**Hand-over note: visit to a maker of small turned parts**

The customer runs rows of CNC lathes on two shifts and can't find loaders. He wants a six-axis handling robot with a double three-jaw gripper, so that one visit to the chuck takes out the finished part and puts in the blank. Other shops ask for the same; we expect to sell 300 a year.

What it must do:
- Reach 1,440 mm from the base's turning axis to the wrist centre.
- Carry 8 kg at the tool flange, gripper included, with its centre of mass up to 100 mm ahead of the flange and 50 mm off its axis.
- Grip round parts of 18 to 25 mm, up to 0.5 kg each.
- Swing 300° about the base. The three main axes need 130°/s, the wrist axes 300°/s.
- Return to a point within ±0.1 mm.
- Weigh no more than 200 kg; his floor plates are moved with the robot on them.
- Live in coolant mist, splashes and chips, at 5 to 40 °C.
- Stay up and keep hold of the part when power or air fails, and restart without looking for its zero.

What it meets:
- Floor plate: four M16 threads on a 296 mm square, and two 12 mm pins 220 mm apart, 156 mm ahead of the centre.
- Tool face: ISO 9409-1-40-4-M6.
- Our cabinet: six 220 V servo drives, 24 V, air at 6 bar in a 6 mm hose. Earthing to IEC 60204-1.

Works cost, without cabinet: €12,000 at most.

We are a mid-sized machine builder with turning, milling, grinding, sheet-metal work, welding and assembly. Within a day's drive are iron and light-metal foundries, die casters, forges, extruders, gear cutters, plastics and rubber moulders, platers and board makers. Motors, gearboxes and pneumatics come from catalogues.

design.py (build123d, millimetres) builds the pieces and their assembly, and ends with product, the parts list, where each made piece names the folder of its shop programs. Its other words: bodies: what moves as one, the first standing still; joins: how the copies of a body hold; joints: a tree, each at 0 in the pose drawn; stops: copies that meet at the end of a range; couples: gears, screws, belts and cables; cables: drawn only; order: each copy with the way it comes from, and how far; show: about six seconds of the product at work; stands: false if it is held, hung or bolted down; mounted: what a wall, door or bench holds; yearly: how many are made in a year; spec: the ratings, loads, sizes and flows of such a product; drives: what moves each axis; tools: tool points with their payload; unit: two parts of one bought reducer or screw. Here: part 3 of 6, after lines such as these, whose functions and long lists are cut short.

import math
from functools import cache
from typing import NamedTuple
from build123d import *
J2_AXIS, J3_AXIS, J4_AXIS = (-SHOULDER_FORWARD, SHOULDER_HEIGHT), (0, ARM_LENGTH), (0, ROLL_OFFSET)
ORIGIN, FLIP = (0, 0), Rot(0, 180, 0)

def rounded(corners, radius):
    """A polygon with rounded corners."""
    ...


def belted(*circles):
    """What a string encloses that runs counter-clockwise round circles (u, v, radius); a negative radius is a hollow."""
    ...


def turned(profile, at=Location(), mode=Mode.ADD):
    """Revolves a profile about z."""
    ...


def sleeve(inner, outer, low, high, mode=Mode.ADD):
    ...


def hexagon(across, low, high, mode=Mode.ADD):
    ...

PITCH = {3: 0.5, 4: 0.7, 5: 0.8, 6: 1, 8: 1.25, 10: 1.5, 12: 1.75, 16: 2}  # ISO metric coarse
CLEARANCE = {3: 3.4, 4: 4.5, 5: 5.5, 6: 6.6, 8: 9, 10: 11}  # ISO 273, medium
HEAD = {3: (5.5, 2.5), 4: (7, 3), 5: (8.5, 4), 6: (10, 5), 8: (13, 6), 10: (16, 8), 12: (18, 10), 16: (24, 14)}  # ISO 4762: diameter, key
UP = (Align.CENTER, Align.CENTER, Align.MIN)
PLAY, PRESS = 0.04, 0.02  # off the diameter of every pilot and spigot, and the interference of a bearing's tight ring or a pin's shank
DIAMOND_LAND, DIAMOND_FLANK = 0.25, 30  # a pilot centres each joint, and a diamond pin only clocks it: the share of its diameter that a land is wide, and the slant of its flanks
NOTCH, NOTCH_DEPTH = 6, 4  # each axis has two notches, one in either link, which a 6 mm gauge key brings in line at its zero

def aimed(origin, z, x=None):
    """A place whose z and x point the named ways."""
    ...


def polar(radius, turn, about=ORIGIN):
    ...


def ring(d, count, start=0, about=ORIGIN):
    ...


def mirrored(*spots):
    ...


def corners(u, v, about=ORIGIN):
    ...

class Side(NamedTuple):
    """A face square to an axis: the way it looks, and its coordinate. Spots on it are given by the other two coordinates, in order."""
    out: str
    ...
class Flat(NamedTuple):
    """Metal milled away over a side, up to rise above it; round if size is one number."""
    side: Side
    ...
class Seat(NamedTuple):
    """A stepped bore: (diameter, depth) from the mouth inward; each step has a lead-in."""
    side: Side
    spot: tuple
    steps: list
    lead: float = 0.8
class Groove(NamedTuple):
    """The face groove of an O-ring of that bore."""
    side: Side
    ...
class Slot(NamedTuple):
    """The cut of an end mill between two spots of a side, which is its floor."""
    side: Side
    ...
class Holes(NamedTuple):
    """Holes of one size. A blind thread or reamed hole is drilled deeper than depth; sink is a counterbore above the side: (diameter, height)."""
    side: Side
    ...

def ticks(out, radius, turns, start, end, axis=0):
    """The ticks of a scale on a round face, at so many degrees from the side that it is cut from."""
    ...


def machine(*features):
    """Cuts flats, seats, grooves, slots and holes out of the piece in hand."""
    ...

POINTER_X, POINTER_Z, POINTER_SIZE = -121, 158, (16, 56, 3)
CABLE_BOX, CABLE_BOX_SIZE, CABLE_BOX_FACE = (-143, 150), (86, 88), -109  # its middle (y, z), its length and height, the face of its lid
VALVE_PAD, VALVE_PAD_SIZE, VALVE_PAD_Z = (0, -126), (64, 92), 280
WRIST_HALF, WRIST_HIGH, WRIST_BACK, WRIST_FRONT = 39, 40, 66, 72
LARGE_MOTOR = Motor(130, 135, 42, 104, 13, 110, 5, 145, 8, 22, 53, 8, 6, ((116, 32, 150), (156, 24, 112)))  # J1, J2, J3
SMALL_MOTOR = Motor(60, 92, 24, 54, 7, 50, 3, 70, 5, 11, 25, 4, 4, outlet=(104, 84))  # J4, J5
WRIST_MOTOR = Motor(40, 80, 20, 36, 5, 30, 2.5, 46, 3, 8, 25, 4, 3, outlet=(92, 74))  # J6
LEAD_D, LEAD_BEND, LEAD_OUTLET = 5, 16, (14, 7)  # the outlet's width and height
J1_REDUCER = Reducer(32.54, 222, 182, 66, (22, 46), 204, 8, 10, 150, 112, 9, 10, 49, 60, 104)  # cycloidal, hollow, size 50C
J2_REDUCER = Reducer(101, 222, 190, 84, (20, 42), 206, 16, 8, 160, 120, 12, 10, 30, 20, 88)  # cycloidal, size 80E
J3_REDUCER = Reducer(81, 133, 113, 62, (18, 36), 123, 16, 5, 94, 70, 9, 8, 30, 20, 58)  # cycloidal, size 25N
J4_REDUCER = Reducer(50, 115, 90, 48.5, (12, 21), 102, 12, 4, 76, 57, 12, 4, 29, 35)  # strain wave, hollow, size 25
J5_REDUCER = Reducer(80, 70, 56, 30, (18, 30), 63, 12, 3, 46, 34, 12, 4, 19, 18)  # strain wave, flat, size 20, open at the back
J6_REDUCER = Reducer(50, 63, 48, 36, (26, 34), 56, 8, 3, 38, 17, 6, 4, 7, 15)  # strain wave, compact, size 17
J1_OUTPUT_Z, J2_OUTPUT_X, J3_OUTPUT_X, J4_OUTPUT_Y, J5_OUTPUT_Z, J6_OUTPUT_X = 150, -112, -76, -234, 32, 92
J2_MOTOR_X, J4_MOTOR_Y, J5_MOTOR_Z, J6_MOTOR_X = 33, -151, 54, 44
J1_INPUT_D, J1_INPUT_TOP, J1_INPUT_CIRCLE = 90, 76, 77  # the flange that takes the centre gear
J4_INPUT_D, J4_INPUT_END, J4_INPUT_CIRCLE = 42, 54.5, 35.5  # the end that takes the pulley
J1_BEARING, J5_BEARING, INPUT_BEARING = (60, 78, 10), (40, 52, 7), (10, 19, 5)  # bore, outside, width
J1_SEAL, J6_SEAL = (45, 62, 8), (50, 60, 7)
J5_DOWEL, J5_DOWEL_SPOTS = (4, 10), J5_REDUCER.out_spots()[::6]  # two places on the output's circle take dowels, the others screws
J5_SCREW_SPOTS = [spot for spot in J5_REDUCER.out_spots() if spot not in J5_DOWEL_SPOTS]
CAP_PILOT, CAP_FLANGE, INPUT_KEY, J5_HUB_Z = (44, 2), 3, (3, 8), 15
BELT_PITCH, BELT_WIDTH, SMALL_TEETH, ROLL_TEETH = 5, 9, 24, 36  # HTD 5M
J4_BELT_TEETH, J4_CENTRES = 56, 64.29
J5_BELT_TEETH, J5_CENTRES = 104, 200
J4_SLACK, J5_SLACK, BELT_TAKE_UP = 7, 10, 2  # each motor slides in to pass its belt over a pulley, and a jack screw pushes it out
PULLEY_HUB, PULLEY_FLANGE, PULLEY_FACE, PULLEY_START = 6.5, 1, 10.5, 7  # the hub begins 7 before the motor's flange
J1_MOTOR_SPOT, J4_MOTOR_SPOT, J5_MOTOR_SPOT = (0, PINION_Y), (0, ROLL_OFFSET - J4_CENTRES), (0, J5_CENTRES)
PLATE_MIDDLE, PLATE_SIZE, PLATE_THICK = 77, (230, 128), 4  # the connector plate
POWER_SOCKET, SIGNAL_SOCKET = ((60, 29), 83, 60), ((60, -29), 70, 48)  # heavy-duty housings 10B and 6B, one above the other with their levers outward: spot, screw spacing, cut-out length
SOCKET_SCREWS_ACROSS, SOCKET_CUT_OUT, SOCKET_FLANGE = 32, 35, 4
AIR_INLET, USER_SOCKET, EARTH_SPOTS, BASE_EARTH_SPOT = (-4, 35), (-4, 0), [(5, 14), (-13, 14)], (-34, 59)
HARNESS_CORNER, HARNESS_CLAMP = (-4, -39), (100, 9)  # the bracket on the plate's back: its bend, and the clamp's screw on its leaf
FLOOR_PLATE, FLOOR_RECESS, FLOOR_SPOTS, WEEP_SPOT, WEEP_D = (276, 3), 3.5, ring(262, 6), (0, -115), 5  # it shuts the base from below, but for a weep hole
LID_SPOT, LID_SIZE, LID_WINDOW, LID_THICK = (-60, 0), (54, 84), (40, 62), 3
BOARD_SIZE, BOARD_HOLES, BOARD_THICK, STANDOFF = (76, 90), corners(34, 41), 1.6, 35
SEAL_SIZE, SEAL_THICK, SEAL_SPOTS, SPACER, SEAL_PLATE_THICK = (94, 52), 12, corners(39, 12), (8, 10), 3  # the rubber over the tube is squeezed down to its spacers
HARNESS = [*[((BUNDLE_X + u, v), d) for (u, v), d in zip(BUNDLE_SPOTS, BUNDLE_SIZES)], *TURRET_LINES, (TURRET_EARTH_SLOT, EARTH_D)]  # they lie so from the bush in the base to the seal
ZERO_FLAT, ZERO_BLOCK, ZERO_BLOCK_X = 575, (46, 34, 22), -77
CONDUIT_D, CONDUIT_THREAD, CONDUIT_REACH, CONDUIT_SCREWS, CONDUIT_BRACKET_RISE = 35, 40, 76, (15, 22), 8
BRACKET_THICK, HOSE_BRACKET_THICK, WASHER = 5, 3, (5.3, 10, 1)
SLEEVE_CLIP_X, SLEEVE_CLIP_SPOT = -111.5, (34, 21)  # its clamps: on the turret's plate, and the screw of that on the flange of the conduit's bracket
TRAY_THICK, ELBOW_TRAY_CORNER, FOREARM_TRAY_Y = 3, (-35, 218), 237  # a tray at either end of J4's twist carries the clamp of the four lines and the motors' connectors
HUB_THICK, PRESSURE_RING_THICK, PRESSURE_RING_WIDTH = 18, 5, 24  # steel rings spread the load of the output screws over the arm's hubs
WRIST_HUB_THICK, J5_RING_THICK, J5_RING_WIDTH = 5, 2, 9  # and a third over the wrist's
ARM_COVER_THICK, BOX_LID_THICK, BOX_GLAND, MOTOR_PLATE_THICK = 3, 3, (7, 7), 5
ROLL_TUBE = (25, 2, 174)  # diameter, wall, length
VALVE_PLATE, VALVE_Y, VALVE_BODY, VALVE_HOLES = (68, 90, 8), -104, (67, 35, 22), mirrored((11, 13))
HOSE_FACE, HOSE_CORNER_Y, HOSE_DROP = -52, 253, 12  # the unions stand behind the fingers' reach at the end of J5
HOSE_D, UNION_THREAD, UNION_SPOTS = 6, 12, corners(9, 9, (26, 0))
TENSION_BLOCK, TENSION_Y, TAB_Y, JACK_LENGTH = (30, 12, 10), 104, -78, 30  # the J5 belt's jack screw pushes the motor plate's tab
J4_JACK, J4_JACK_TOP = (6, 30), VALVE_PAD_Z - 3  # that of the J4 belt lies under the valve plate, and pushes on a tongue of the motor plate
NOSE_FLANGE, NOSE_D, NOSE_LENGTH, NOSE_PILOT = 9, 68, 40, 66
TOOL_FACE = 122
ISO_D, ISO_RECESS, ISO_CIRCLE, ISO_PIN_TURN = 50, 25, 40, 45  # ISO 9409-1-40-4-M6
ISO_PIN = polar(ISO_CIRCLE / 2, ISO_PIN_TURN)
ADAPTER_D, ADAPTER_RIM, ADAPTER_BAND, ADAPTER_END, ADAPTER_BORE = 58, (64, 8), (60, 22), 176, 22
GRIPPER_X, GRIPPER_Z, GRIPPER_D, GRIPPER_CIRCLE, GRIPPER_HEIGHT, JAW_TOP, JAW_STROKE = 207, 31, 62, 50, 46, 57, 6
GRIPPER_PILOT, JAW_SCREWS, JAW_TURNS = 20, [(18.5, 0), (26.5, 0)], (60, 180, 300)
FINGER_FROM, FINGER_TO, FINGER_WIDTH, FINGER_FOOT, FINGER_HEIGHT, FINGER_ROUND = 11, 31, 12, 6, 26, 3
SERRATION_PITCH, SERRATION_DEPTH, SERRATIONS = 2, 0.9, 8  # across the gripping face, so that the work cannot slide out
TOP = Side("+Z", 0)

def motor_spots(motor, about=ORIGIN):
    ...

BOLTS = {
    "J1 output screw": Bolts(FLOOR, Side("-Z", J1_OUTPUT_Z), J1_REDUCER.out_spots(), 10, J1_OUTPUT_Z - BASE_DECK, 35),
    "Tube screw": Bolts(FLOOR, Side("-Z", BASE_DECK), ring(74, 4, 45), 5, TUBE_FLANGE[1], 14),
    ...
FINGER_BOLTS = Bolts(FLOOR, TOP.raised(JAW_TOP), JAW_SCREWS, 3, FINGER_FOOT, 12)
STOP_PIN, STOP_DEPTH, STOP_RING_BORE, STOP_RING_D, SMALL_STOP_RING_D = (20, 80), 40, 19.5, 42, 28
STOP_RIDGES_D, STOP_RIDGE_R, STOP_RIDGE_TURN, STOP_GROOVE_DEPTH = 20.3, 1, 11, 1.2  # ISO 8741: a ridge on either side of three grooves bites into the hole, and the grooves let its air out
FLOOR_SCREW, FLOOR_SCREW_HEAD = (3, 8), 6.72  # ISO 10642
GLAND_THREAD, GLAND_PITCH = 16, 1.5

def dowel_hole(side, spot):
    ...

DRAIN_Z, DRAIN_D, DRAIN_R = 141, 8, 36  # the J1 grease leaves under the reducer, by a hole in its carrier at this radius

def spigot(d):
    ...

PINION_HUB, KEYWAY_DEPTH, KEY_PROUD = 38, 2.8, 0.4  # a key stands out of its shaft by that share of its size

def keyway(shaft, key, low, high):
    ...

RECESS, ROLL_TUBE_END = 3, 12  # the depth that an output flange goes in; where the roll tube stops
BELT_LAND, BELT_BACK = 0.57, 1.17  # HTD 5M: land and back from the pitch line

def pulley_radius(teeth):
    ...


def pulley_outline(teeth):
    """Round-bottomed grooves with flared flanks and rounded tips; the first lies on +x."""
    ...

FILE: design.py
INPUT_PULLEY_Z = J5_MOTOR_Z + PULLEY_START + PULLEY_HUB - J5_OUTPUT_Z  # from the reducer's output face, like the shaft's other heights
INPUT_END, INPUT_SHAFT_R = INPUT_PULLEY_Z + PULLEY_FACE + 2 * PULLEY_FLANGE, (INPUT_BEARING[0] + PRESS / 2) / 2
INPUT_COLLAR_D, INPUT_COLLAR = 13, (J5_REDUCER.length - 3, J5_REDUCER.length - CAP_PILOT[1])  # between the wave generator and the upper bearing
INPUT_PROFILE = [(0, 0), (INPUT_SHAFT_R, 0, 0.5), (INPUT_SHAFT_R, INPUT_COLLAR[0]), *[(INPUT_COLLAR_D / 2, z) for z in INPUT_COLLAR], (INPUT_SHAFT_R, INPUT_COLLAR[1]), (INPUT_SHAFT_R, INPUT_END, 0.5), (0, INPUT_END)]
INPUT_KEYS_Z = (J5_HUB_Z + INPUT_COLLAR[0]) / 2, (INPUT_PULLEY_Z + INPUT_END) / 2
INPUT_KEYWAYS = [Slot(Side("+X", INPUT_BEARING[0] / 2 - (1 - KEY_PROUD) * INPUT_KEY[0]), *[(0, z + end * (INPUT_KEY[1] - INPUT_KEY[0]) / 2) for end in (-1, 1)], INPUT_KEY[0], INPUT_KEY[0]) for z in INPUT_KEYS_Z]


@cache
def make_input_shaft():  # of J5
    with BuildPart() as shaft:
        turned(INPUT_PROFILE)
        machine(*INPUT_KEYWAYS)
    return shaft.part


CAP_SEAT, CAP_TOP, CAP_BOSS, CAP_BORE = INPUT_BEARING[2] - CAP_PILOT[1] + 0.1, 4.5, 28, 16
CAP_PROFILE = [(INPUT_BEARING[1] / 2, -CAP_PILOT[1], 0.3), (spigot(CAP_PILOT[0]), -CAP_PILOT[1], 0.3), (spigot(CAP_PILOT[0]), 0), (J5_REDUCER.od / 2, 0, 0.3), (J5_REDUCER.od / 2, CAP_FLANGE, 0.3),
               (CAP_BOSS / 2, CAP_FLANGE), (CAP_BOSS / 2, CAP_TOP, 0.5), (CAP_BORE / 2, CAP_TOP, 0.3), (CAP_BORE / 2, CAP_SEAT), (INPUT_BEARING[1] / 2, CAP_SEAT)]
CAP_HOLES = Holes(Side("-Z", 0), J5_REDUCER.case_spots(), CLEARANCE[J5_REDUCER.case_screw], CAP_FLANGE)
CAP_GROOVE = Groove(CAP_HOLES.side, ORIGIN, 48, 1.5)


@cache
def make_bearing_cap():  # shuts the J5 reducer's grease room
    with BuildPart() as cap:
        turned(CAP_PROFILE)
        machine(CAP_HOLES, CAP_GROOVE)
    return cap.part


NOSE_BACK, NOSE_BORE, NOSE_CORNER, NOSE_BLANK = J6_OUTPUT_X - J6_REDUCER.flange[0] - WRIST_FRONT, 53, 4, 110
NOSE_STEP, NOSE_SEAL = J6_OUTPUT_X - WRIST_FRONT - 5, NOSE_LENGTH - J6_SEAL[2]
NOSE_PROFILE = [(J6_REDUCER.body / 2, NOSE_BACK, 0.5), (spigot(NOSE_PILOT), NOSE_BACK, 0.5), (spigot(NOSE_PILOT), 0), (NOSE_BLANK / 2, 0), (NOSE_BLANK / 2, NOSE_FLANGE), (NOSE_D / 2, NOSE_FLANGE),
                (NOSE_D / 2, NOSE_LENGTH, 1), (J6_SEAL[1] / 2, NOSE_LENGTH, 0.8), (J6_SEAL[1] / 2, NOSE_SEAL), (NOSE_BORE / 2, NOSE_SEAL), (NOSE_BORE / 2, NOSE_STEP), (J6_REDUCER.body / 2, NOSE_STEP)]
NOSE_HOLES = BOLTS["Nose screw"].clear(side=TOP.raised(NOSE_FLANGE))
NOSE_THREADS = BOLTS["J6 case screw"].tapped(side=Side("-Z", NOSE_BACK))
NOSE_NOTCH = Slot(Side("-X", 2 - NOSE_D / 2), (0, NOSE_LENGTH + 4), (0, NOSE_LENGTH - 6), rise=3)
NOSE_TICKS = ticks("-X", NOSE_D / 2, [side * turn for turn in (10, 20, 30) for side in (-1, 1)], NOSE_LENGTH - 10, NOSE_LENGTH - 3)


def nose_outline():
    with BuildSketch() as outline:
        RectangleRounded(2 * WRIST_HALF, 2 * WRIST_HIGH, NOSE_CORNER)
    return outline.sketch


@cache
def make_wrist_nose():
    with BuildPart() as nose:
        turned(NOSE_PROFILE)
        extrude(nose_outline(), amount=2 * NOSE_LENGTH, both=True, mode=Mode.INTERSECT)
        machine(NOSE_HOLES, NOSE_THREADS, NOSE_NOTCH, *NOSE_TICKS)
    return nose.part


MOTOR_FLANGE_LENGTH, MOTOR_FLANGE_RECESS = J6_OUTPUT_X - J6_REDUCER.flange[1] - J6_MOTOR_X, 2.1
MOTOR_FLANGE_PROFILE = [(WRIST_MOTOR.pilot / 2, 0, 0.5), (J6_REDUCER.od / 2, 0, 0.3), (J6_REDUCER.od / 2, MOTOR_FLANGE_LENGTH, 0.3), (J6_REDUCER.body / 2, MOTOR_FLANGE_LENGTH, 0.5),
                        (J6_REDUCER.body / 2, MOTOR_FLANGE_LENGTH - MOTOR_FLANGE_RECESS), (WRIST_MOTOR.pilot / 2, MOTOR_FLANGE_LENGTH - MOTOR_FLANGE_RECESS, 0.5)]
MOTOR_FLANGE_HOLES = [Holes(Side("-Z", 0), J6_REDUCER.case_spots(), CLEARANCE[3], MOTOR_FLANGE_LENGTH), BOLTS["J6 motor screw"].tapped()]

MOTOR_FLANGE_GROOVES = [Groove(Side("-Z", 0), ORIGIN, 34, 1.5), Groove(Side("+Z", J6_OUTPUT_X - J6_REDUCER.length - J6_MOTOR_X), ORIGIN, 40, 1.5)]


@cache
def make_motor_flange():
    with BuildPart() as flange:
        turned(MOTOR_FLANGE_PROFILE)
        machine(*MOTOR_FLANGE_HOLES, *MOTOR_FLANGE_GROOVES)
    return flange.part

TOOL_LENGTH, TOOL_FLOOR = TOOL_FACE - J6_OUTPUT_X, BOLTS["J6 output screw"].grip
TOOL_FLANGE_PROFILE = [(0, 0), (J6_REDUCER.out_d / 2, 0), (J6_REDUCER.out_d / 2, -RECESS, 0.5), (spigot(ISO_D), -RECESS, 1), (spigot(ISO_D), TOOL_LENGTH, 0.5),
                       (ISO_RECESS / 2, TOOL_LENGTH, 0.5), (ISO_RECESS / 2, TOOL_FLOOR), (0, TOOL_FLOOR)]
TOOL_FLANGE_HOLES = [BOLTS["J6 output screw"].clear(side=TOP.raised(TOOL_FLOOR)), BOLTS["Adapter screw"].tapped(side=TOP.raised(TOOL_LENGTH)), dowel_hole(TOP.raised(TOOL_LENGTH), ISO_PIN)]

TOOL_FLANGE_NOTCH = Slot(TOP.raised(TOOL_LENGTH - NOTCH), polar(-ISO_D / 2 - 5, ISO_PIN_TURN), polar(3 - ISO_D / 2, ISO_PIN_TURN), rise=NOTCH + 1)  # opposite the pin
TOOL_FLANGE_GROOVE = Groove(Side("-Z", 0), ORIGIN, J6_REDUCER.bore, 1.5)  # its O-ring shuts the reducer's bore, inside the output screws


@cache
def make_tool_flange():  # its face is ISO 9409-1-40-4-M6
    with BuildPart() as flange:
        turned(TOOL_FLANGE_PROFILE)
        machine(*TOOL_FLANGE_HOLES, TOOL_FLANGE_NOTCH, TOOL_FLANGE_GROOVE)
    return flange.part


ADAPTER_LENGTH, ADAPTER_SEAT = ADAPTER_END - TOOL_FACE, BOLTS["Adapter screw"].grip
ADAPTER_PROFILE = [(ADAPTER_BORE / 2 - 2, -RECESS, 0.5), (spigot(ISO_RECESS), -RECESS, 0.5), (spigot(ISO_RECESS), 0), (ADAPTER_RIM[0] / 2, 0, 1), (ADAPTER_RIM[0] / 2, ADAPTER_RIM[1], 1),
                   (ADAPTER_BAND[0] / 2, ADAPTER_RIM[1]), (ADAPTER_BAND[0] / 2, ADAPTER_BAND[1], 0.5), (ADAPTER_D / 2, ADAPTER_BAND[1]), (ADAPTER_D / 2, ADAPTER_LENGTH, 0.8),
                   (ADAPTER_BORE / 2, ADAPTER_LENGTH, 0.5), (ADAPTER_BORE / 2, ADAPTER_SEAT), (ADAPTER_BORE / 2 - 2, ADAPTER_SEAT)]
ADAPTER_HOLES = [BOLTS["Adapter screw"].clear(ADAPTER_LENGTH - ADAPTER_SEAT, TOP.raised(ADAPTER_SEAT)), BOLTS["Bracket screw"].tapped(side=TOP.raised(ADAPTER_LENGTH))]
ADAPTER_DOWEL = dowel_hole(Side("-Z", 0), ISO_PIN)


@cache
def make_adapter():  # fits ISO 9409-1-40-4-M6
    with BuildPart() as adapter:
        turned(ADAPTER_PROFILE)
        machine(*ADAPTER_HOLES, ADAPTER_DOWEL)
    return adapter.part


# ---------------------------------------------------------------- milled pieces
BRACKET_HALF, BRACKET_WEB, BRACKET_GAP = 31, 203, 23
BRACKET_THREADS = [BOLTS[name].tapped() for name in ("Upper gripper screw", "Lower gripper screw")]
BRACKET_THREADS = [h for t in BRACKET_THREADS for h in (t._replace(spots=t.spots[1:]), t._replace(spots=t.spots[:1], depth=GRIPPER_Z - BRACKET_GAP, through=True))]
BRACKET_HOLES = BOLTS["Bracket screw"].clear(BRACKET_WEB - ADAPTER_END - BOLTS["Bracket screw"].grip)
BRACKET_SEATS = [Seat(t.side, (GRIPPER_X, 0), [(GRIPPER_PILOT, RECESS)], 0.5) for t in BRACKET_THREADS[::2]]


def bracket_outline():
    with BuildSketch() as outline:
        with Locations((GRIPPER_X, 0)):
            Circle(BRACKET_HALF)
            Rectangle(GRIPPER_X - ADAPTER_END, 2 * BRACKET_HALF, align=(Align.MAX, Align.CENTER))
    return outline.sketch


@cache
def make_gripper_bracket():
    with BuildPart() as bracket:
        extrude(bracket_outline(), amount=GRIPPER_Z, both=True)
        machine(Flat(Side("+X", BRACKET_WEB), ORIGIN, (3 * BRACKET_HALF, 2 * BRACKET_GAP), 2 * BRACKET_HALF))
        turned([(0, 0), (spigot(ADAPTER_BORE), 0), (spigot(ADAPTER_BORE), RECESS, 0.5), (0, RECESS)], Side("-X", ADAPTER_END).at())
        machine(BRACKET_HOLES, *BRACKET_THREADS, *BRACKET_SEATS)
    return bracket.part


FINGER_HOLES = FINGER_BOLTS.clear(FINGER_HEIGHT - FINGER_FOOT, TOP.raised(FINGER_FOOT))
SERRATION_HEIGHTS = [FINGER_HEIGHT - SERRATION_PITCH * (k + 1) for k in range(SERRATIONS)]


def finger_outline():
    with BuildSketch() as outline:
        with Locations((FINGER_FROM, 0)):
            Rectangle(FINGER_TO - FINGER_FROM, FINGER_WIDTH, align=(Align.MIN, Align.CENTER))
        fillet(vertices().group_by(Axis.X)[0], FINGER_ROUND)
    return outline.sketch


@cache
def make_finger():
    with BuildPart() as finger:
        extrude(finger_outline(), amount=FINGER_HEIGHT)
        with BuildSketch(Plane.XZ):
            with Locations(*[(FINGER_FROM, z) for z in SERRATION_HEIGHTS]):
                RegularPolygon(SERRATION_DEPTH, 4)
        extrude(amount=FINGER_WIDTH, both=True, mode=Mode.SUBTRACT)
        machine(FINGER_HOLES)
    return finger.part


ZERO_HOLES = BOLTS["Zero block screw"].clear(6, TOP.raised(BOLTS["Zero block screw"].grip), [(x - ZERO_BLOCK_X, y - J2_AXIS[0]) for x, y in BOLTS["Zero block screw"].spots])
ZERO_MARK = 0.5  # the depth of the engraved line


def zero_outline():
    with BuildSketch() as outline:
        RectangleRounded(*ZERO_BLOCK[:2], 3)
    return outline.sketch


@cache
def make_zero_block():  # with the pointer it shows by eye that J2 stands at its notches
    with BuildPart() as block:
        extrude(zero_outline(), amount=ZERO_BLOCK[2])
        machine(ZERO_HOLES)
        with BuildSketch(Plane.YZ):
            with Locations((0, ZERO_BLOCK[2])):
                RegularPolygon(ZERO_MARK, 4)
        extrude(amount=ZERO_BLOCK[0], both=True, mode=Mode.SUBTRACT)
    return block.part


TENSION_HOLES = BOLTS["Tension block screw"].clear(TENSION_BLOCK[2] - BOLTS["Tension block screw"].grip, TOP.raised(BOLTS["Tension block screw"].grip), [(x, 0) for x, _ in BOLTS["Tension block screw"].spots])
TENSION_THREAD = BOLTS["Jack screw"].tapped(TENSION_BLOCK[1], Side("-Y", -TENSION_BLOCK[1] / 2), [(0, TENSION_BLOCK[2] / 2)])


@cache
def make_tension_block():
    with BuildPart() as block:
        Box(*TENSION_BLOCK, align=UP)
        machine(TENSION_HOLES, TENSION_THREAD)
    return block.part


# ---------------------------------------------------------------- pieces from sheet: the flat with its cut holes, and what is drilled and tapped after
def punch(spots, d):
    with Locations(*spots):
        Circle(d / 2, mode=Mode.SUBTRACT)


def plate(flat, thick, *drilled):
    with BuildPart() as piece:
        extrude(flat, amount=thick, dir=(0, 0, 1))
        machine(*drilled)
    return piece.part


def connector_plate_flat():
    with BuildSketch() as flat:
        RectangleRounded(*PLATE_SIZE, 6)
        punch([(x, z - PLATE_MIDDLE) for x, z in BOLTS["Plate screw"].spots], CLEARANCE[5])
        punch([(LID_SPOT[0] + x, y) for x, y in BOARD_HOLES], CLEARANCE[3])
        punch(BOLTS["Harness bracket screw"].spots, CLEARANCE[4])
        punch([AIR_INLET], UNION_THREAD + 0.4)
        punch([USER_SOCKET], GLAND_THREAD + 0.4)
        for spot, _, length in (POWER_SOCKET, SIGNAL_SOCKET):
            with Locations(spot):
                RectangleRounded(length, SOCKET_CUT_OUT, 2, mode=Mode.SUBTRACT)
        with Locations(LID_SPOT):
            RectangleRounded(*LID_WINDOW, 2, mode=Mode.SUBTRACT)
    return flat.sketch


CONNECTOR_THREADS = [BOLTS[name].tapped(PLATE_THICK, TOP.raised(PLATE_THICK)) for name in ("Socket screw", "Earth screw", "Battery lid screw")]


@cache
def make_connector_plate():
    return plate(connector_plate_flat(), PLATE_THICK, *CONNECTOR_THREADS)


def battery_lid_flat():
    with BuildSketch() as flat:
        RectangleRounded(*LID_SIZE, 4)
        punch([(x - LID_SPOT[0], y) for x, y in BOLTS["Battery lid screw"].spots], CLEARANCE[3])
    return flat.sketch


LID_THREADS = BOLTS["Holder screw"].tapped(LID_THICK, TOP.raised(LID_THICK))


@cache
def make_battery_lid():
    return plate(battery_lid_flat(), LID_THICK, LID_THREADS)


def pressure_ring_flat(u, width=PRESSURE_RING_WIDTH, spots=None):
    with BuildSketch() as flat:
        Circle((u.out_circle + width) / 2)
        punch([ORIGIN], u.out_circle - width)
        punch(spots or u.out_spots(), CLEARANCE[u.out_screw])
    return flat.sketch


@cache
def make_j2_pressure_ring():
    return plate(pressure_ring_flat(J2_REDUCER), PRESSURE_RING_THICK)


@cache
def make_j3_pressure_ring():
    return plate(pressure_ring_flat(J3_REDUCER), PRESSURE_RING_THICK)


@cache
def make_j5_pressure_ring():  # it also shuts the dowels in
    return plate(pressure_ring_flat(J5_REDUCER, J5_RING_WIDTH, J5_SCREW_SPOTS), J5_RING_THICK)


ARM_COVER = [(75, 138), (68, 428), (-68, 428), (-75, 138)]


def arm_cover_flat():
    with BuildSketch() as flat:
        add(rounded(ARM_COVER, 8))
        punch(BOLTS["Arm cover screw"].spots, CLEARANCE[6])
    return flat.sketch


@cache
def make_arm_cover():
    return plate(arm_cover_flat(), ARM_COVER_THICK)


def box_lid_flat():
    with BuildSketch() as flat:
        RectangleRounded(*CABLE_BOX_SIZE, 7)
        punch([(y - CABLE_BOX[0], z - CABLE_BOX[1]) for y, z in BOLTS["Box lid screw"].spots], CLEARANCE[4])
        punch([BOX_GLAND], CONDUIT_THREAD + 0.5)
    return flat.sketch


@cache
def make_box_lid():
    return plate(box_lid_flat(), BOX_LID_THICK)


POINTER_MARK = (12, 0.3, 0.3)  # the engraved line: length, width, depth


def pointer_flat():
    with BuildSketch() as flat:
        RectangleRounded(*POINTER_SIZE[:2], 3)
        punch([(y, z - POINTER_Z) for y, z in BOLTS["Pointer screw"].spots], CLEARANCE[4])
    return flat.sketch


@cache
def make_pointer():
    with BuildPart() as pointer:
        extrude(pointer_flat(), amount=POINTER_SIZE[2])
        machine(Flat(TOP.raised(POINTER_SIZE[2] - POINTER_MARK[2]), ORIGIN, POINTER_MARK[1::-1], 1))
    return pointer.part


def valve_plate_flat():
    with BuildSketch() as flat:
        RectangleRounded(*VALVE_PLATE[:2], 4)
    return flat.sketch


VALVE_PLATE_HOLES = [BOLTS["Valve plate screw"].clear(side=TOP.raised(VALVE_PLATE[2]), spots=[(x, y - VALVE_PAD[1]) for x, y in BOLTS["Valve plate screw"].spots]),
                     BOLTS["Valve screw"].tapped(VALVE_PLATE[2], TOP.raised(VALVE_PLATE[2]), [(x, y + VALVE_Y - VALVE_PAD[1]) for x, y in VALVE_HOLES])]


@cache
def make_valve_plate():
    return plate(valve_plate_flat(), VALVE_PLATE[2], *VALVE_PLATE_HOLES)


J4_PLATE_SIZE, J4_PLATE_CORNER, TONGUE_WIDTH, TONGUE_TOP = (96, 64), 20, 48, J4_JACK_TOP - J4_JACK[1] - J4_MOTOR_SPOT[1]
MOTOR_PLATE_THREADS = BOLTS["J4 motor screw"].tapped(MOTOR_PLATE_THICK, TOP.raised(MOTOR_PLATE_THICK))


def j4_plate_flat():
    """Its tongue reaches round the roll tube to the jack screw."""
    slide, middle = J4_SLACK + BELT_TAKE_UP, (BELT_TAKE_UP - J4_SLACK) / 2
    with BuildSketch() as flat:
        Rectangle(*J4_PLATE_SIZE)
        fillet(vertices().group_by(Axis.Y)[0], J4_PLATE_CORNER)
        Rectangle(TONGUE_WIDTH, TONGUE_TOP, align=(Align.CENTER, Align.MIN))
        fillet(vertices().group_by(Axis.Y)[-2], 8)
        fillet(vertices().group_by(Axis.Y)[-1], 16)
        punch([ORIGIN], SMALL_MOTOR.pilot + 0.3)
        with Locations((0, J4_CENTRES + middle)):
            SlotCenterToCenter(slide, ROLL_TUBE[0] + 5, rotation=90, mode=Mode.SUBTRACT)
        with Locations(*[(x, z - J4_MOTOR_SPOT[1] + middle) for x, z in BOLTS["J4 plate screw"].spots]):
            SlotCenterToCenter(slide, CLEARANCE[5], rotation=90, mode=Mode.SUBTRACT)
    return flat.sketch


@cache
def make_j4_motor_plate():
    return plate(j4_plate_flat(), MOTOR_PLATE_THICK, MOTOR_PLATE_THREADS)


def bend_up(thick, width, height, at=Location()):
    """A quarter bend of one thickness' radius and its flange: the outer corner is the origin, and the sheet runs off along +x."""
    with BuildPart(mode=Mode.PRIVATE) as flange:
        with BuildSketch(Plane.XZ):
            with Locations((2 * thick, 2 * thick)):
                Circle(2 * thick)
                Circle(thick, mode=Mode.SUBTRACT)
            Rectangle(2 * thick, 2 * thick, align=(Align.MIN, Align.MIN), mode=Mode.INTERSECT)
            with Locations((0, 2 * thick)):
                Rectangle(thick, height - 2 * thick, align=(Align.MIN, Align.MIN))
        extrude(amount=width / 2, both=True)
    add(at * flange.part)


J5_PLATE_WIDTH, J5_PLATE_ENDS, TAB_WIDTH, TAB_HEIGHT = 62, (-60, 66), 20, 25


def j5_plate_flat(end):
    """The tongue, which becomes the tab, runs on to end."""
    with BuildSketch() as flat:
        with Locations((sum(J5_PLATE_ENDS) / 2, 0)):
            Rectangle(J5_PLATE_ENDS[1] - J5_PLATE_ENDS[0], J5_PLATE_WIDTH)
        fillet(vertices().group_by(Axis.X)[0], 18)
        fillet(vertices().group_by(Axis.X)[-1], 6)
        Rectangle(end, TAB_WIDTH, align=(Align.MIN, Align.CENTER))
        punch([ORIGIN], SMALL_MOTOR.pilot + 0.3)
        with Locations(*[(J5_CENTRES - y + (BELT_TAKE_UP - J5_SLACK) / 2, x) for x, y in BOLTS["J5 plate screw"].spots]):
            SlotCenterToCenter(J5_SLACK + BELT_TAKE_UP, CLEARANCE[5], mode=Mode.SUBTRACT)
    return flat.sketch


@cache
def make_j5_motor_plate():
    with BuildPart() as piece:
        extrude(j5_plate_flat(-TAB_Y - 2 * MOTOR_PLATE_THICK), amount=MOTOR_PLATE_THICK)
        bend_up(MOTOR_PLATE_THICK, TAB_WIDTH, TAB_HEIGHT, Pos(-TAB_Y, 0) * Rot(0, 0, 180))
        machine(MOTOR_PLATE_THREADS)
    return piece.part


class Angle(NamedTuple):
    """A bracket with one bend: the holes of its leaf are (x, y), those of its flange (y, z). A tray's leaf widens to its sides, and may end in a fork (width, depth)."""
    thick: float
    width: float
    length: float
    height: float
    leaf_spots: list
    leaf_d: float
    flange_spots: list
    flange_d: float
    sides: tuple = ()
    fork: tuple = ()

    def flat(self, start):
        with BuildSketch() as flat:
            with Locations((start, 0)):
                Rectangle(self.length - start, self.width, align=(Align.MIN, Align.CENTER))
            fillet(vertices().group_by(Axis.X)[-1], 6)
            if self.sides:
                with Locations((self.length, sum(self.sides) / 2)):
                    RectangleRounded(self.length - 2 * self.thick - 2, self.sides[1] - self.sides[0], 4, align=(Align.MAX, Align.CENTER))
            if self.fork:
                with Locations((self.length, 0)):
                    SlotOverall(2 * self.fork[1], self.fork[0], mode=Mode.SUBTRACT)
                fillet(vertices().group_by(Axis.X)[-1].sort_by(Axis.Y)[1:-1], 4)
            if self.leaf_spots:
                punch(self.leaf_spots, self.leaf_d)
        return flat.sketch


CONDUIT_BRACKET = Angle(BRACKET_THICK, 54 + 2 * CONDUIT_BRACKET_RISE, 108, 32, [(CONDUIT_REACH, -CONDUIT_BRACKET_RISE)], CONDUIT_THREAD + 0.5,
                        [(y - CONDUIT_BRACKET_RISE, z) for y, z in mirrored(CONDUIT_SCREWS)], CLEARANCE[6])
CONDUIT_BRACKET_THREAD = BOLTS["Bracket clip screw"].tapped(BRACKET_THICK, Side("-X", 0), [(SLEEVE_CLIP_SPOT[0] - CONDUIT_BRACKET_RISE, SLEEVE_CLIP_SPOT[1])])
HOSE_BRACKET = Angle(HOSE_BRACKET_THICK, 38, 46, 60, UNION_SPOTS, UNION_THREAD + 0.4, [(z - HOSE_DROP, HOSE_CORNER_Y - y) for y, z in BOLTS["Hose bracket screw"].spots], CLEARANCE[4])

HARNESS_BRACKET = Angle(BRACKET_THICK, 34, 110, 26, [HARNESS_CLAMP], CLEARANCE[6], [], 0)
HARNESS_THREADS = [BOLTS["Harness bracket screw"].tapped(BRACKET_THICK, Side("-X", 0), [(x - HARNESS_CORNER[0], y - HARNESS_CORNER[1]) for x, y in BOLTS["Harness bracket screw"].spots]),
                   BOLTS["Earth bar screw"].tapped(BRACKET_THICK, Side("-Z", 0))]

ELBOW_TRAY = Angle(TRAY_THICK, 24, 40, 23, [], 0, [(ELBOW_TRAY_CORNER[1] - z, ELBOW_TRAY_CORNER[0] - x) for x, z in BOLTS["Elbow tray screw"].spots], CLEARANCE[4], (-17, 104))
FOREARM_TRAY = Angle(TRAY_THICK, 40, 131, 36, [(FOREARM_TRAY_Y - y, x) for x, y in BOLTS["Forearm tray screw"].spots], CLEARANCE[4], [], 0, (-34.5, 34.5), (26, 42))
TRAY_THREADS = {link: [BOLTS[f"{link} {name} screw"].tapped(TRAY_THICK) for name in ("clip", "connector")] for link in ("Elbow", "Forearm")}


def angle_bracket(a, *threads):
    with BuildPart() as bracket:
        extrude(a.flat(2 * a.thick), amount=a.thick)
        bend_up(a.thick, a.width, a.height)
        if a.flange_spots:
            machine(Holes(Side("-X", 0), a.flange_spots, a.flange_d, a.thick))
        machine(*threads)
    return bracket.part


@cache
def make_conduit_bracket():
    return angle_bracket(CONDUIT_BRACKET, CONDUIT_BRACKET_THREAD)


@cache
def make_hose_bracket():
    return angle_bracket(HOSE_BRACKET)


@cache
def make_harness_bracket():  # takes the harness' pull off sockets and board
    return angle_bracket(HARNESS_BRACKET, *HARNESS_THREADS)


@cache
def make_elbow_tray():
    return angle_bracket(ELBOW_TRAY, *TRAY_THREADS["Elbow"])


@cache
def make_forearm_tray():  # the J5 motor's leads come down through its fork
    return angle_bracket(FOREARM_TRAY, *TRAY_THREADS["Forearm"])


def floor_plate_flat():
    with BuildSketch() as flat:
        Circle(FLOOR_PLATE[0] / 2)
        punch([WEEP_SPOT], WEEP_D)
    return flat.sketch


FLOOR_PLATE_HOLES = Holes(Side("-Z", 0), FLOOR_SPOTS, CLEARANCE[FLOOR_SCREW[0]], FLOOR_PLATE[1])


@cache
def make_floor_plate():
    with BuildPart() as piece:
        extrude(floor_plate_flat(), amount=FLOOR_PLATE[1])
        with Locations(*[FLOOR_PLATE_HOLES.side.at(spot) for spot in FLOOR_SPOTS]):
            CounterSinkHole(FLOOR_PLATE_HOLES.d / 2, FLOOR_SCREW_HEAD / 2, FLOOR_PLATE[1], 90)
    return piece.part


SEAL_PLATE_BORE, SEAL_CORNER = 42, 4
SEAL_HOLES = [*[(spot, SPACER[0] + 0.5) for spot in SEAL_SPOTS], *HARNESS]


def harness_seal_flat():
    with BuildSketch() as flat:
        RectangleRounded(*SEAL_SIZE, SEAL_CORNER)
        for spot, d in SEAL_HOLES:
            punch([spot], d)
    return flat.sketch


@cache
def make_harness_seal():  # squeezed from 12 to 10, it closes round each line and shuts the cable tube
    return plate(harness_seal_flat(), SEAL_THICK)


BUSH_D, BUSH_LENGTH, BUSH_COLLAR = 42, 18, (45, 3)


@cache
def make_harness_bush():  # its clamp squeezes it from 42 to 40, and it grips each line at the fixed end of J1's twist; the collar takes their pull
    with BuildPart() as bush:
        turned([(0, -BUSH_LENGTH), (BUSH_D / 2, -BUSH_LENGTH, 1), (BUSH_D / 2, 0), (BUSH_COLLAR[0] / 2, 0), (BUSH_COLLAR[0] / 2, BUSH_COLLAR[1]), (0, BUSH_COLLAR[1])])
        machine(*[Holes(TOP.raised(BUSH_COLLAR[1]), [(x, -y)], d, BUSH_LENGTH + BUSH_COLLAR[1]) for (x, y), d in HARNESS])
    return bush.part


def seal_plate_flat():
    with BuildSketch() as flat:
        RectangleRounded(*SEAL_SIZE, SEAL_CORNER)
        punch(SEAL_SPOTS, CLEARANCE[4])
        punch([ORIGIN], SEAL_PLATE_BORE)
    return flat.sketch


@cache
def make_seal_plate():
    return plate(seal_plate_flat(), SEAL_PLATE_THICK)


ENCODER_PLUGS, BATTERY_PLUGS, TRUNK_PLUG = [(x, y) for y in (-8, 8, 24) for x in (-16, 16)], [(0, 16), (0, 0)], (0, -28)  # the cells' sockets face the battery lid


def board_outline():
    with BuildSketch() as flat:
        RectangleRounded(*BOARD_SIZE, 4)
        punch(BOARD_HOLES, 3.2)
    return flat.sketch


@cache
def make_encoder_board():  # joins the two cells to the six encoders
    return plate(board_outline(), BOARD_THICK)


# ---------------------------------------------------------------- bought: motors, with the flange on z = 0, the shaft along +z and the plugs along +x
GAP = 0.03  # a side, where two parts of a unit run on each other
SHAFT_THREADS = {m: Holes(TOP.raised(m.shaft_length), [ORIGIN], size, depth, False, PITCH[size]) for m, size, depth in ((LARGE_MOTOR, 6, 16), (WRIST_MOTOR, 3, 10))}


def motor_room(m):
    """The radius inside the frame, and the rotor's journal, its two bearings' width and their depths behind the flange."""
    return 0.43 * m.side, m.shaft / 2 + 2, m.side / 10, (2, 0.66 * m.body)


@cache
def make_motor_frame(m):
    inside, journal, width, seats = motor_room(m)
    flute, back = HEAD[m.screw][0] / 2 + 1, m.body + m.cap
    notch = m.side / 2 - motor_spots(m)[0][0] + flute
    with BuildPart() as frame:
        with BuildSketch():
            Rectangle(m.side, m.side)
            Circle(m.circle / 2 + 1.25 * m.screw, mode=Mode.INTERSECT)
            punch(motor_spots(m), CLEARANCE[m.screw])
        extrude(amount=-m.flange)
        for start, end, less in ((m.flange, 0.22 * m.body, 0), (0.22 * m.body, 0.66 * m.body, m.side / 40), (0.66 * m.body, m.body, 0)):  # front shield, stator pack, brake housing
            with BuildSketch(Plane.XY.offset(-start)):
                Rectangle(m.side - less, m.side - less)
                with Locations(*corners(m.side / 2, m.side / 2)):
                    RectangleRounded(2 * notch, 2 * notch, flute, mode=Mode.SUBTRACT)
            extrude(amount=start - end)
        turned([(0, m.pilot_height), (spigot(m.pilot), m.pilot_height, 0.5), (spigot(m.pilot), 0), (0, 0)])
        turned([(0, -m.body), (m.cap_d / 2, -m.body), (m.cap_d / 2, -back, m.cap / 8), (0, -back)])
        for behind, d, _ in m.plugs:  # the sockets' square feet
            with Locations((m.cap_d / 2 - 1.5, 0, -behind)):
                Box((m.side - m.cap_d) / 2 + 3, d + 2, d + 2, align=(Align.MIN, Align.CENTER, Align.CENTER))
        if m.outlet:
            with Locations((m.side / 2 + LEAD_OUTLET[1], 0, -sum(m.outlet) / 2)):
                Box(m.side / 4, LEAD_OUTLET[0], abs(m.outlet[1] - m.outlet[0]), align=(Align.MAX, Align.CENTER, Align.CENTER))
        turned([(0, m.pilot_height), (journal + 0.3, m.pilot_height), (journal + 0.3, -seats[0]), (journal + width, -seats[0]), (journal + width, -seats[0] - width), (inside, -seats[0] - width),
                (inside, -seats[1]), (journal + width, -seats[1]), (journal + width, -seats[1] - width), (inside, -seats[1] - width), (inside, 2 - m.body),
                (m.cap_d / 2 - 2, 2 - m.body), (m.cap_d / 2 - 2, 4 - back), (0, 4 - back)], mode=Mode.SUBTRACT)
    return frame.part


@cache
def make_motor_stator(m):
    inside, _, width, seats = motor_room(m)
    low, high, turn = 2 - seats[1], -4 - seats[0] - width, m.side / 12
    with BuildPart() as stator:  # the pack, with the windings' heads at both ends
        turned([(0.6 * inside, low + turn), (0.66 * inside, low + turn), (0.66 * inside, low, 1), (0.92 * inside, low, 1), (0.92 * inside, low + turn), (inside, low + turn),
                (inside, high - turn), (0.92 * inside, high - turn), (0.92 * inside, high, 1), (0.66 * inside, high, 1), (0.66 * inside, high - turn), (0.6 * inside, high - turn)])
    return stator.part


def shaft_key(m, low, high):
    with Locations((0, 0, low)):
        Box(m.shaft / 2 + KEY_PROUD * m.key, m.key - 0.02, high - low, align=(Align.MIN, Align.CENTER, Align.MIN))


@cache
def make_motor_rotor(m):
    inside, journal, width, seats = motor_room(m)
    low, high, tail = 2 + m.side / 12 - seats[1], -4 - seats[0] - width - m.side / 12, 6 - m.body - m.cap
    with BuildPart() as rotor:
        turned([(0, m.shaft_length), (m.shaft / 2 - 0.005, m.shaft_length, 0.5), (m.shaft / 2 - 0.005, m.shoulder), (journal, m.shoulder), (journal, high), (0.6 * inside - 0.5, high),
                (0.6 * inside - 0.5, low), (journal, low), (journal, -m.body), (journal / 2, -m.body), (journal / 2, tail), (0, tail)])
        shaft_key(m, m.shoulder + 4, m.shaft_length - 2)
        if m in SHAFT_THREADS:
            machine(SHAFT_THREADS[m])
    return rotor.part


@cache
def make_motor_bearings(m):
    _, journal, width, seats = motor_room(m)
    with BuildPart() as bearings:
        for depth in seats:
            sleeve(journal + GAP, journal + width, -depth - width, -depth)
    return bearings.part


@cache
def make_motor_brake(m):
    inside, journal, width, seats = motor_room(m)
    with BuildPart() as brake:
        sleeve(journal + GAP, inside - 2, 2 - m.body, -seats[1] - width)
    return brake.part


@cache
def make_motor_encoder(m):
    with BuildPart() as encoder:
        sleeve(motor_room(m)[1] / 2 + GAP, 0.4 * m.cap_d, 4 - m.body - m.cap, -m.body - 3)
    return encoder.part


@cache
def make_motor_plugs(m):
    foot = m.side / 2 + 1.5
    with BuildPart() as plugs:
        for behind, d, reach in m.plugs:  # keyed plugs with their coupling rings and cable clamps
            step = (reach - foot) / 5
            turned([(0, foot), (0.42 * d, foot), (0.42 * d, foot + step / 2), (d / 2, foot + step / 2), (d / 2, foot + 2 * step), (0.42 * d, foot + 2 * step), (0.42 * d, reach - step),
                    (0.32 * d, reach), (0, reach)], aimed((0, 0, -behind), "+X"))
    return plugs.part


# ---------------------------------------------------------------- bought: reducers, with the output face on z = 0 and the input toward +z
CASE_START, CARRIER_THICK, RING_PINS, PIN_R = 6.5, 21, 40, 2
OUTPUT_BOLTS = {unit: BOLTS[f"J{k} output screw"] for k, unit in enumerate((J1_REDUCER, J2_REDUCER, J3_REDUCER, J4_REDUCER, J5_REDUCER, J6_REDUCER), 1)}
J1_INPUT_THREADS = BOLTS["Gear screw"].tapped(8, TOP.raised(J1_INPUT_TOP))
J4_INPUT_THREADS = BOLTS["Roll pulley screw"].tapped(J4_INPUT_END - J4_REDUCER.length - 0.5, TOP.raised(J4_INPUT_END))


def output_threads(u):
    return OUTPUT_BOLTS[u].tapped(side=Side("-Z", 0), spots=J5_SCREW_SPOTS if u is J5_REDUCER else u.out_spots())._replace(through=True)


def case_holes(u):
    return Holes(TOP.raised(u.flange[1]), u.case_spots(), CLEARANCE[u.case_screw], u.grip)


def case_outside(u, start, end):
    return [(spigot(u.body), start, 0.5), (spigot(u.body), u.flange[0]), (u.od / 2, u.flange[0]), (u.od / 2, u.flange[1]), (spigot(u.body), u.flange[1]), (spigot(u.body), end, 0.5)]


CASE_CORD, CASE_GROOVE = 2, (1.55, 2.7)  # the O-ring on the case's spigot, and its groove's depth and width


def case_ring_height(u):
    return u.flange[0] - 4 if u is J6_REDUCER else u.flange[1] + 4


def case_groove(u):
    sleeve(u.body / 2 - CASE_GROOVE[0], u.od / 2, case_ring_height(u) - CASE_GROOVE[1] / 2, case_ring_height(u) + CASE_GROOVE[1] / 2, Mode.SUBTRACT)


def cycloid_room(u):
    """The radius of the ring of pins, the top of the case, and the bottom and top of the two discs."""
    return u.out_d / 2 + 6, u.length - 12, CARRIER_THICK + 0.5, u.length - 20.5


@cache
def make_cycloid_case(u):
    pins, top, low, high = cycloid_room(u)
    with BuildPart() as case:
        turned([(pins, CASE_START), *case_outside(u, CASE_START, top), (pins, top)])
        with BuildSketch(Plane.XY.offset(low)):
            with PolarLocations(pins, RING_PINS):
                Circle(PIN_R)
        extrude(amount=high - low)
        case_groove(u)
        machine(case_holes(u))
    return case.part


@cache
def make_case_ring(u):
    with BuildPart() as o_ring:
        with Locations((0, 0, case_ring_height(u))):
            Torus((u.body - CASE_GROOVE[0]) / 2, CASE_CORD / 2)
    return o_ring.part


@cache
def make_cycloid_bearings(u):
    pins, top, low, high = cycloid_room(u)
    with BuildPart() as bearings:  # the angular-contact pair
        sleeve(u.out_d / 2 - 3 + GAP, pins, 12 + GAP, low)
        sleeve(u.out_d / 2 - 3 + GAP, pins, high, top - 1 - GAP)
    return bearings.part


LIP_SQUEEZE = 0.7


@cache
def make_cycloid_seal(u):
    with BuildPart() as seal:
        sleeve(spigot(u.out_d) - LIP_SQUEEZE, cycloid_room(u)[0], CASE_START, 11.5)
    return seal.part


def carrier_bore(u):
    return max(u.bore, u.input_d + 2 * GAP) / 2


@cache
def make_cycloid_carrier(u):
    _, top, _, high = cycloid_room(u)
    with BuildPart() as carrier:
        turned([(u.bore / 2, 0, 0.5), (spigot(u.out_d), 0, 0.5), (spigot(u.out_d), 12), (u.out_d / 2 - 3, 12), (u.out_d / 2 - 3, CARRIER_THICK), (carrier_bore(u), CARRIER_THICK),
                *([(carrier_bore(u), 10), (u.bore / 2, 10)] if u is J1_REDUCER else [])])
        turned([(carrier_bore(u), high + 0.5), (u.out_d / 2 - 3, high + 0.5), (u.out_d / 2 - 3, top - 1), (u.out_d / 2, top - 1), (u.out_d / 2, top), (carrier_bore(u), top)])
        with BuildSketch(Plane.XY.offset(CARRIER_THICK)):  # the posts between the two flanges
            with PolarLocations(u.crank_circle / 2, 3, 60):
                Circle(u.crank_circle / 7)
        extrude(amount=high + 0.5 - CARRIER_THICK)
        machine(Holes(TOP.raised(top), ring(u.crank_circle, 3), u.crank_circle / 6, top - high), output_threads(u), dowel_hole(Side("-Z", 0), u.dowel_spot()))
        if u is J1_REDUCER:
            machine(Holes(Side("-Z", 0), [(DRAIN_R, 0)], DRAIN_D, CARRIER_THICK))
    return carrier.part


@cache
def make_cycloid_discs(u):  # the lobes stand clear of the pins
    pins, _, low, high = cycloid_room(u)
    with BuildPart() as discs:
        for side, bottom in ((1, low), (-1, (low + high) / 2 + 0.25)):
            with BuildSketch(Plane.XY.offset(bottom)):
                with Locations((side, 0)):
                    Circle(pins - PIN_R - 1.2)
                    with PolarLocations(pins - PIN_R - 0.5, RING_PINS - 1, 90 - 90 * side):
                        Circle(PIN_R + 0.8, mode=Mode.SUBTRACT)
                Circle(carrier_bore(u) + 1, mode=Mode.SUBTRACT)
                punch(ring(u.crank_circle, 3, 60), 2 * u.crank_circle / 7 + 4)
                punch(ring(u.crank_circle, 3, 0, (side, 0)), u.crank_circle / 4)
            extrude(amount=(high - low) / 2 - 0.25)
    return discs.part


def sun_radius(u):
    return u.input_d / 2 + 3 * (u is J1_REDUCER)


@cache
def make_cycloid_cranks(u):
    _, top, low, high = cycloid_room(u)
    with BuildPart() as cranks:
        with PolarLocations(u.crank_circle / 2, 3, rotate=False):
            with Locations((0, 0, CARRIER_THICK)):
                Cylinder(u.crank_circle / 12, top + 1 - CARRIER_THICK, align=UP)
            with Locations((1, 0, low), (-1, 0, (low + high) / 2 + 0.25)):  # the two eccentrics
                Cylinder(u.crank_circle / 8, (high - low) / 2 - 0.25, align=UP)
            with Locations((0, 0, top + 1)):  # the spur wheel of the first stage
                Cylinder(u.crank_circle / 2 - sun_radius(u) - 0.2, 10, align=UP)
    return cranks.part


@cache
def make_j1_input():
    u = J1_REDUCER
    with BuildPart() as sun:
        turned([(u.bore / 2, 10 + GAP), (u.input_d / 2, 10 + GAP), (u.input_d / 2, u.length - 12 + GAP), (sun_radius(u), u.length - 12 + GAP), (sun_radius(u), J1_INPUT_TOP - 8),
                (spigot(J1_INPUT_D), J1_INPUT_TOP - 8), (spigot(J1_INPUT_D), J1_INPUT_TOP, 0.5), (u.bore / 2, J1_INPUT_TOP, 0.5)])
        machine(J1_INPUT_THREADS)
    return sun.part


@cache
def make_input_gear():  # of the J2 and J3 reducers; it has the motor's origin
    m, screw = LARGE_MOTOR, BOLTS["J2 input screw"]
    with BuildPart() as gear:
        turned([(m.shaft / 2, m.shoulder, 0.5), (18, m.shoulder, 1), (18, screw.side.level + 2, 1), (J2_REDUCER.input_d / 2, screw.side.level + 2),
                (J2_REDUCER.input_d / 2, screw.side.level + screw.grip, 0.5), (CLEARANCE[6] / 2, screw.side.level + screw.grip), (CLEARANCE[6] / 2, screw.side.level), (m.shaft / 2, screw.side.level)])
        keyway(m.shaft, m.key, m.shoulder, screw.side.level)
    return gear.part


WAVE_START, ROLLER_Z, ROLLER, CUP_WALL = 5, 8.5, 2.2, 0.8


def wave_room(u):
    """The radius of the flexspline, and the bottom and top of its teeth."""
    return u.out_d / 2 - 2, u.length - 3 - u.out_d / 8, u.length - 3


@cache
def make_wave_housing(u):
    cup, low, high = wave_room(u)
    outside, r = case_outside(u, WAVE_START, u.length), u.out_d / 2 + GAP
    outside, bore = (outside[:4], CAP_PILOT[0] / 2) if u is J5_REDUCER else (outside, u.input_d / 2 + GAP)
    with BuildPart() as housing:  # with the circular spline and the outer race
        turned([(r, WAVE_START), *outside, (bore, u.length), (bore, high + 0.5), (cup + GAP, high + 0.5), (cup + GAP, low), (r, low),
                (r, ROLLER_Z + ROLLER), (r + ROLLER, ROLLER_Z), (r, ROLLER_Z - ROLLER)])
        machine(case_holes(u))
        if u is J6_REDUCER:
            case_groove(u)
    return housing.part


@cache
def make_wave_rollers(u):
    r = u.out_d / 2 + GAP
    with BuildPart() as rollers:
        turned([(r + ROLLER, ROLLER_Z), (r, ROLLER_Z + ROLLER), (r - ROLLER, ROLLER_Z), (r, ROLLER_Z - ROLLER)])
    return rollers.part

@cache
def make_wave_output(u):
    cup, _, high = wave_room(u)
    r = spigot(u.out_d)
    with BuildPart() as output:  # the inner race with the flexspline's cup
        turned([(u.bore / 2, 0), (r, 0, 0.4), (r, ROLLER_Z - ROLLER), (r - ROLLER, ROLLER_Z), (r, ROLLER_Z + ROLLER), (r, 11), (cup, 11), (cup, high), (cup - CUP_WALL, high), (cup - CUP_WALL, 11), (u.bore / 2, 11)])
        machine(output_threads(u))
        if u is J5_REDUCER:
            machine(Holes(Side("-Z", 0), J5_DOWEL_SPOTS, J5_DOWEL[0], J5_DOWEL[1] - WRIST_HUB_THICK + 1, False, reamed=True))
    return output.part


@cache
def make_wave_input(u):
    cup, low, high = wave_room(u)
    r, cam = u.input_d / 2, [(cup - CUP_WALL - GAP, low), (cup - CUP_WALL - GAP, high)]
    with BuildPart() as shaft:
        if u is J4_REDUCER:
            turned([(u.bore / 2, 12), (r, 12), (r, low), *cam, (r, high), (r, u.length + 0.5), (spigot(J4_INPUT_D), u.length + 0.5), (spigot(J4_INPUT_D), J4_INPUT_END, 0.3), (u.bore / 2, J4_INPUT_END)])
            machine(J4_INPUT_THREADS)
        elif u is J5_REDUCER:
            turned([(INPUT_BEARING[0] / 2, J5_HUB_Z), (r, J5_HUB_Z, 0.5), (r, low), *cam, (INPUT_BEARING[0] / 2, high)])
            keyway(INPUT_BEARING[0], INPUT_KEY[0], J5_HUB_Z, high)
        else:  # an end screw draws its hub against the shoulder of the motor's shaft
            m, screw = WRIST_MOTOR, BOLTS["J6 input screw"]
            shoulder, floor, hole = J6_OUTPUT_X - J6_MOTOR_X - m.shoulder, J6_OUTPUT_X - J6_MOTOR_X - screw.side.level, CLEARANCE[screw.size] / 2
            turned([(hole, floor - screw.grip), (r, floor - screw.grip, 0.5), (r, low), *cam, (r, high), (r, shoulder, 0.5), (m.shaft / 2, shoulder, 0.5), (m.shaft / 2, floor), (hole, floor)])
            keyway(m.shaft, m.key, floor, shoulder)
    return shaft.part


# ---------------------------------------------------------------- bought: belts, bearings and seals
PULLEY_HUB_D, PULLEY_FLANGE_D, SET_SCREW = 27, 42, (4, 5)


class Pulley(NamedTuple):
    """Its set screw bears on the key: through the hub or, if it has none, between two teeth."""
    bore: float
    key: float
    hub: float

    @property
    def thread(self):
        rim = PULLEY_HUB_D / 2 if self.hub else pulley_radius(SMALL_TEETH)
        return Holes(Side("+X", rim), [(0, self.hub / 2 or PULLEY_FLANGE + PULLEY_FACE / 2)], SET_SCREW[0], rim - self.bore / 2 - KEY_PROUD * self.key, pitch=PITCH[SET_SCREW[0]])

    @property
    def screw_at(self):
        return self.thread.side.raised(SET_SCREW[1] - self.thread.depth).at(self.thread.spots[0])


MOTOR_PULLEY, INPUT_PULLEY = Pulley(SMALL_MOTOR.shaft, SMALL_MOTOR.key, PULLEY_HUB), Pulley(INPUT_BEARING[0], INPUT_KEY[0], 0)


@cache
def make_pulley(p):
    low = p.hub + PULLEY_FLANGE
    with BuildPart() as pulley:
        extrude(Pos(0, 0, low) * pulley_outline(SMALL_TEETH), amount=PULLEY_FACE)
        Cylinder(PULLEY_HUB_D / 2, low, align=UP)
        with Locations((0, 0, p.hub), (0, 0, low + PULLEY_FACE)):
            Cylinder(PULLEY_FLANGE_D / 2, PULLEY_FLANGE, align=UP)
        sleeve(0, p.bore / 2, 0, low + PULLEY_FACE + PULLEY_FLANGE, Mode.SUBTRACT)
        keyway(p.bore, p.key, 0, low + PULLEY_FACE + PULLEY_FLANGE)
        machine(p.thread)
    return pulley.part


@cache
def make_set_screw(size, length):
    with BuildPart() as screw:
        turned([(0, 0), (size / 2, 0, 0.3), (size / 2, -length, 0.7), (0, -length)])
        hexagon(size / 2, -0.6 * size, 0, Mode.SUBTRACT)
    return screw.part


@cache
def make_key():  # it lies along z, with its back on x = 0
    with BuildPart() as key:
        with BuildSketch(Plane.YZ):
            SlotOverall(*INPUT_KEY[::-1], rotation=90)
        extrude(amount=INPUT_KEY[0])
    return key.part


@cache
def make_belt(teeth, far_teeth, centres):
    """Round a small pulley on the origin and another on +x."""
    r1, r2 = [n * BELT_PITCH / (2 * math.pi) for n in (SMALL_TEETH, far_teeth)]
    lean = math.asin((r2 - r1) / centres)
    first, run = r1 * (math.pi / 2 - lean), centres * math.cos(lean)

    def point(s, h):  # s along the upper half from the small pulley's far side, h outside the pitch line
        turn = math.pi - min(s, first) / r1 - max(s - first - run, 0) / r2
        share = min(max((s - first) / run, 0), 1)
        r = r1 + (r2 - r1) * share + h
        return centres * share + r * math.cos(turn), r * math.sin(turn)

    tooth = [(-1.5, 0), (-0.8, 1.8), (0.8, 1.8), (1.5, 0)]
    half = [point(s, -BELT_LAND - deep) for k in range(teeth // 2 + 1) for u, deep in tooth for s in [k * BELT_PITCH + u] if 0 < s < teeth * BELT_PITCH / 2]
    with BuildPart() as belt:
        with BuildSketch():
            add(belted((0, 0, r1 + BELT_BACK), (centres, 0, r2 + BELT_BACK)))
            Polygon(*[(x, -y) for x, y in half], *half[::-1], align=None, mode=Mode.SUBTRACT)
        extrude(amount=BELT_WIDTH / 2, both=True)
    return belt.part


@cache
def make_inner_ring(size):
    bore, outside, width = size
    wall, middle = (outside - bore) / 6, (outside + bore) / 4
    with BuildPart() as race:
        turned([(bore / 2, 0, 0.3), (bore / 2 + wall, 0), (bore / 2 + wall, width), (bore / 2, width, 0.3)])
        with Locations((0, 0, width / 2)):
            Torus(middle, 0.9 * wall + GAP, mode=Mode.SUBTRACT)
    return race.part


@cache
def make_outer_ring(size):
    bore, outside, width = size
    wall, middle = (outside - bore) / 6, (outside + bore) / 4
    with BuildPart() as race:
        turned([(outside / 2, 0, 0.3), (outside / 2, width, 0.3), (outside / 2 - wall, width), (outside / 2 - wall, 0)])
        with Locations((0, 0, width / 2)):
            Torus(middle, 0.9 * wall)
    return race.part


@cache
def make_lip_seal(size):
    bore, outside, width = size
    section = [(0.9, 0), (1, 0.1), (1, 1), (0.74, 1), (0.74, 0.28), (0.36, 0.28), (0.36, 0.9), (0.22, 0.9), (-0.02, 0.7), (0.2, 0.28), (0.2, 0)]
    with BuildPart() as seal:
        turned([(bore / 2 + a * (outside - bore) / 2, b * width) for a, b in section])
    return seal.part


@cache
def make_o_ring(bore, cord):
    with BuildPart() as o_ring:
        Torus((bore + cord) / 2, cord / 2)
    return o_ring.part


# ---------------------------------------------------------------- bought: fasteners and fittings
@cache
def make_screw(size, length):
    head, key = HEAD[size]
    with BuildPart() as screw:
        turned([(0, -length), (size / 2, -length, 0.6 * PITCH[size]), (size / 2, 0), (head / 2, 0), (head / 2, size, size / 10), (0, size)])
        hexagon(key, size / 2, size, Mode.SUBTRACT)
    return screw.part


@cache
def make_stop_pin():  # its grooved half, from z = 0, is driven in; grooves and ridges are drawn without their taper
    d, length = STOP_PIN
    lead = d / 10
    with BuildPart() as pin:
        turned([(0, 0), (d / 2, 0, lead), (d / 2, length, lead), (0, length)])
        with BuildSketch(Plane.XY.offset(2 * lead)):
            for side in (-1, 1):
                with PolarLocations(STOP_RIDGES_D / 2 - STOP_RIDGE_R, 3, 60 + side * STOP_RIDGE_TURN):
                    Circle(STOP_RIDGE_R)
        extrude(amount=length / 2 - 2 * lead)
        with BuildSketch():
            with PolarLocations(d / 2, 3, 60):
                RegularPolygon(STOP_GROOVE_DEPTH, 4)
        extrude(amount=length / 2, mode=Mode.SUBTRACT)
    return pin.part


@cache
def make_diamond_pin(d, length):  # its round shank, below z = 0, is pressed in; its head bears on two lands across y and gives way along x
    shank, land, slant = (d + PRESS) / 2, DIAMOND_LAND * d / 2, math.tan(math.radians(DIAMOND_FLANK))
    tip = math.sqrt(spigot(d) ** 2 - land ** 2) + land / slant
    with BuildPart() as pin:
        turned([(0, 0), (spigot(d), 0), (spigot(d), length / 2, d / 10), (0, length / 2)])
        with BuildSketch():
            Polygon((tip * slant, 0), (0, tip), (-tip * slant, 0), (0, -tip), align=None)
        extrude(amount=length / 2, mode=Mode.INTERSECT)
        turned([(0, -length / 2), (shank, -length / 2, d / 10), (shank, 0), (0, 0)])
    return pin.part


@cache
def make_end_washer():
    with BuildPart() as washer:
        sleeve(CLEARANCE[6] / 2, 15, 0, BOLTS["Pinion screw"].grip)
    return washer.part


PLUG_LENGTH, EYE_LENGTH = 8, 20.5
